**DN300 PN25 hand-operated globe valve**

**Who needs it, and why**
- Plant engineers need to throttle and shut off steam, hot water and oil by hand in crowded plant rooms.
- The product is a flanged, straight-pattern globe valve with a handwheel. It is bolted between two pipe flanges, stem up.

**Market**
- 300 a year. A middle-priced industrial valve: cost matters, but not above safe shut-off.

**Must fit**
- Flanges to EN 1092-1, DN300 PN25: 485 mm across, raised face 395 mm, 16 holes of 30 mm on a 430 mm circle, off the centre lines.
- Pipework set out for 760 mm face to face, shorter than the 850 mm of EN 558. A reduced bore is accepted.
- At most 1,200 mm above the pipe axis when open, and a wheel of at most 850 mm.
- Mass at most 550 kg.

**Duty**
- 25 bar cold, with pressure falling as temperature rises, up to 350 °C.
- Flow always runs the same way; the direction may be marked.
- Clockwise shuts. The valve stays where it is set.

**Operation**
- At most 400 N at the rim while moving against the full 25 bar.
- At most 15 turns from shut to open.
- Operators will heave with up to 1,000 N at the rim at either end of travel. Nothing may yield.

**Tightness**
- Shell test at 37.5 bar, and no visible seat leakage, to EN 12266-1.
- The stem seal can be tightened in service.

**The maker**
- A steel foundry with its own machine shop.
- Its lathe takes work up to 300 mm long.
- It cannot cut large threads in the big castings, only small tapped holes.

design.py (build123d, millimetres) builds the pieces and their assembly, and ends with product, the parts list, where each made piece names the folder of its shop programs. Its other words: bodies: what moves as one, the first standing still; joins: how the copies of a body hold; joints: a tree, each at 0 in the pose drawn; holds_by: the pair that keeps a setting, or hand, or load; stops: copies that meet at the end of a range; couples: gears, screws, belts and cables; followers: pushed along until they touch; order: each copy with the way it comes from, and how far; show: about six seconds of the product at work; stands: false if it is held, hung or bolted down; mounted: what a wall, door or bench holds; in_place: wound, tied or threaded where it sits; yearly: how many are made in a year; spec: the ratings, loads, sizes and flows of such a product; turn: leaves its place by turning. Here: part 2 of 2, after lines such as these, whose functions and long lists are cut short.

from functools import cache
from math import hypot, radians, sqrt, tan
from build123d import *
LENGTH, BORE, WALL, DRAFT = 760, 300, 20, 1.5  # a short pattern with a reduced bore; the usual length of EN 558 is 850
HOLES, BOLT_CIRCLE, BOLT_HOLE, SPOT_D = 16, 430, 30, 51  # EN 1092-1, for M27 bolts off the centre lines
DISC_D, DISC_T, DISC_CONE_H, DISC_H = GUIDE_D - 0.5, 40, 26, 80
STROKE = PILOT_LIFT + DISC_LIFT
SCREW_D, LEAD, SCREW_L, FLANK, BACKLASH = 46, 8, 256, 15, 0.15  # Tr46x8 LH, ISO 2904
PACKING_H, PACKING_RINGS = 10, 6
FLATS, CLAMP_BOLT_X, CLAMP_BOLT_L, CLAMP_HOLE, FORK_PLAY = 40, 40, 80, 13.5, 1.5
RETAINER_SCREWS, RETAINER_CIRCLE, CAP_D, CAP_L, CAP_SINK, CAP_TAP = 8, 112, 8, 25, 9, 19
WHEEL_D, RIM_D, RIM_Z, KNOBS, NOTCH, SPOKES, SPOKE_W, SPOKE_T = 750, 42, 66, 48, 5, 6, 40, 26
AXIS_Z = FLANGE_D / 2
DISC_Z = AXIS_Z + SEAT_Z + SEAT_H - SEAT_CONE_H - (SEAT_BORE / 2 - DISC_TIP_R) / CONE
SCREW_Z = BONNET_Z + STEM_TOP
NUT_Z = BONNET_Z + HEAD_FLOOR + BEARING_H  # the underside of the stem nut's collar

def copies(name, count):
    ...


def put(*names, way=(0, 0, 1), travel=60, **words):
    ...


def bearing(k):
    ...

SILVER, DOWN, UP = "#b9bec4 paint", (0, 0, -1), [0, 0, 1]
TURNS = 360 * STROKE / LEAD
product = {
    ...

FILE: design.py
    "order": [
        put("Body-1"), put("Seat ring-1", travel=340), put("Gasket-1"),
        {"group": "stem", "steps": [
            put("Disc-1"), put("Pilot-1", travel=100), put("Stem-1"), put("Stem screw-1"), put(*copies("Dowel pin", 2), way=(1, 0, 0)),
            put("Disc nut-1", travel=920), put("Disc pin-1", way=(0, 1, 0))]},
        {"group": "top works", "steps": [
            put("Bonnet-1"), put("Backseat bush-1", way=DOWN, travel=100),
            {"put": ["Gland sleeve-1"], "path": [[0, 0, 60], [0, -150, 0]]},
            put(*copies("Eyebolt", 2), travel=420), put(*copies("Hinge pin", 2), way=(-1, 0, 0), travel=90), put(*copies("Washer", 2), way=(1, 0, 0)),
            put(*copies("Clip", 2), travel=30), {"put": ["Gland flange-1"], "path": [[0, 0, 60], [0, -250, 0]]},
            put("@stem", way=DOWN, travel=650),
            *[{"put": [ring], "in_place": "opened"} for ring in copies("Packing ring", PACKING_RINGS)],  # open rings, laid round the stem under the lifted gland
            put(*bearing(1), travel=200),
            put("Stem nut-1", travel=220, lead=-LEAD, at=[0, 0, NUT_Z]), put(*bearing(2), travel=160),
            put("Retainer-1", travel=140), put(*copies("Retainer screw", RETAINER_SCREWS)),
            *[{"put": [half], "path": [[0, side * 30, 0], [0, 0, 30], [0, side * 120, 0]]} for half, side in zip(copies("Guide clamp", 2), (-1, 1))],
            put(*copies("Clamp bolt", 2), way=(0, -1, 0), travel=CLAMP_BOLT_L + 15), put(*copies("Clamp nut", 2), way=(0, 1, 0)),
            put(*copies("Gland nut", 2))]},
        put("@top works", travel=340),
        put(*copies("Stud", HOLES), travel=160), put(*copies("Upper nut", HOLES)),
        *[{"put": copies("Lower nut", HOLES)[k:k + HOLES // 2], "path": [[0, 0, -31], [0, side * 300, 0]]} for k, side in ((0, 1), (HOLES // 2, -1))],
        put("Grease nipple-1", way=(0, -1, 0)), put("Key-1", way=(1, 0, 0)), put("Handwheel-1", travel=120), put("Wheel nut-1", travel=70), put("Set screw-1"),
    ],

    "show": [{"move": {"turn": TURNS}, "seconds": 3.5}, {"move": {"turn": 0}, "seconds": 3}],
    "stands": False, "mounted": ["Body-1"],
    "spec": {
        "size": [LENGTH, WHEEL_D, SCREW_Z + SCREW_L],
        "mates": [["Body-1", f"PCD {BOLT_CIRCLE}"]],
        "loads": [{"in": "Body-1", "bar": 25}, {"in": "Bonnet-1", "bar": 25}, {"joint": "turn", "newton_metres": 350},
                  {"on": "Disc-1", "newtons": 123000, "way": list(DOWN), "at": [0, 0, DISC_Z + DISC_T]}],  # 25 bar on the shut disc
        # With the pilot open the disc is balanced to under 25 kN at the full 25 bar; both hands' 350 Nm seat it with 77 kN
        "work": [{"drive": "turn", "by": "arm", "out": "lift", "travel": STROKE, "newtons": 25000}],
        # 25 bar is the cold rating; steam is carried up to about 20
        "flows": [{"of": "steam", "bar": 25, "in": [LENGTH / 2 - 10, 0, AXIS_Z], "out": [10 - LENGTH / 2, 0, AXIS_Z], "open": {"turn": TURNS}, "shut": {"turn": 0},
                   "bore": 235}],  # the necks' least area, as a round bore; the way past the open disc and its ribs is narrower
    },
}
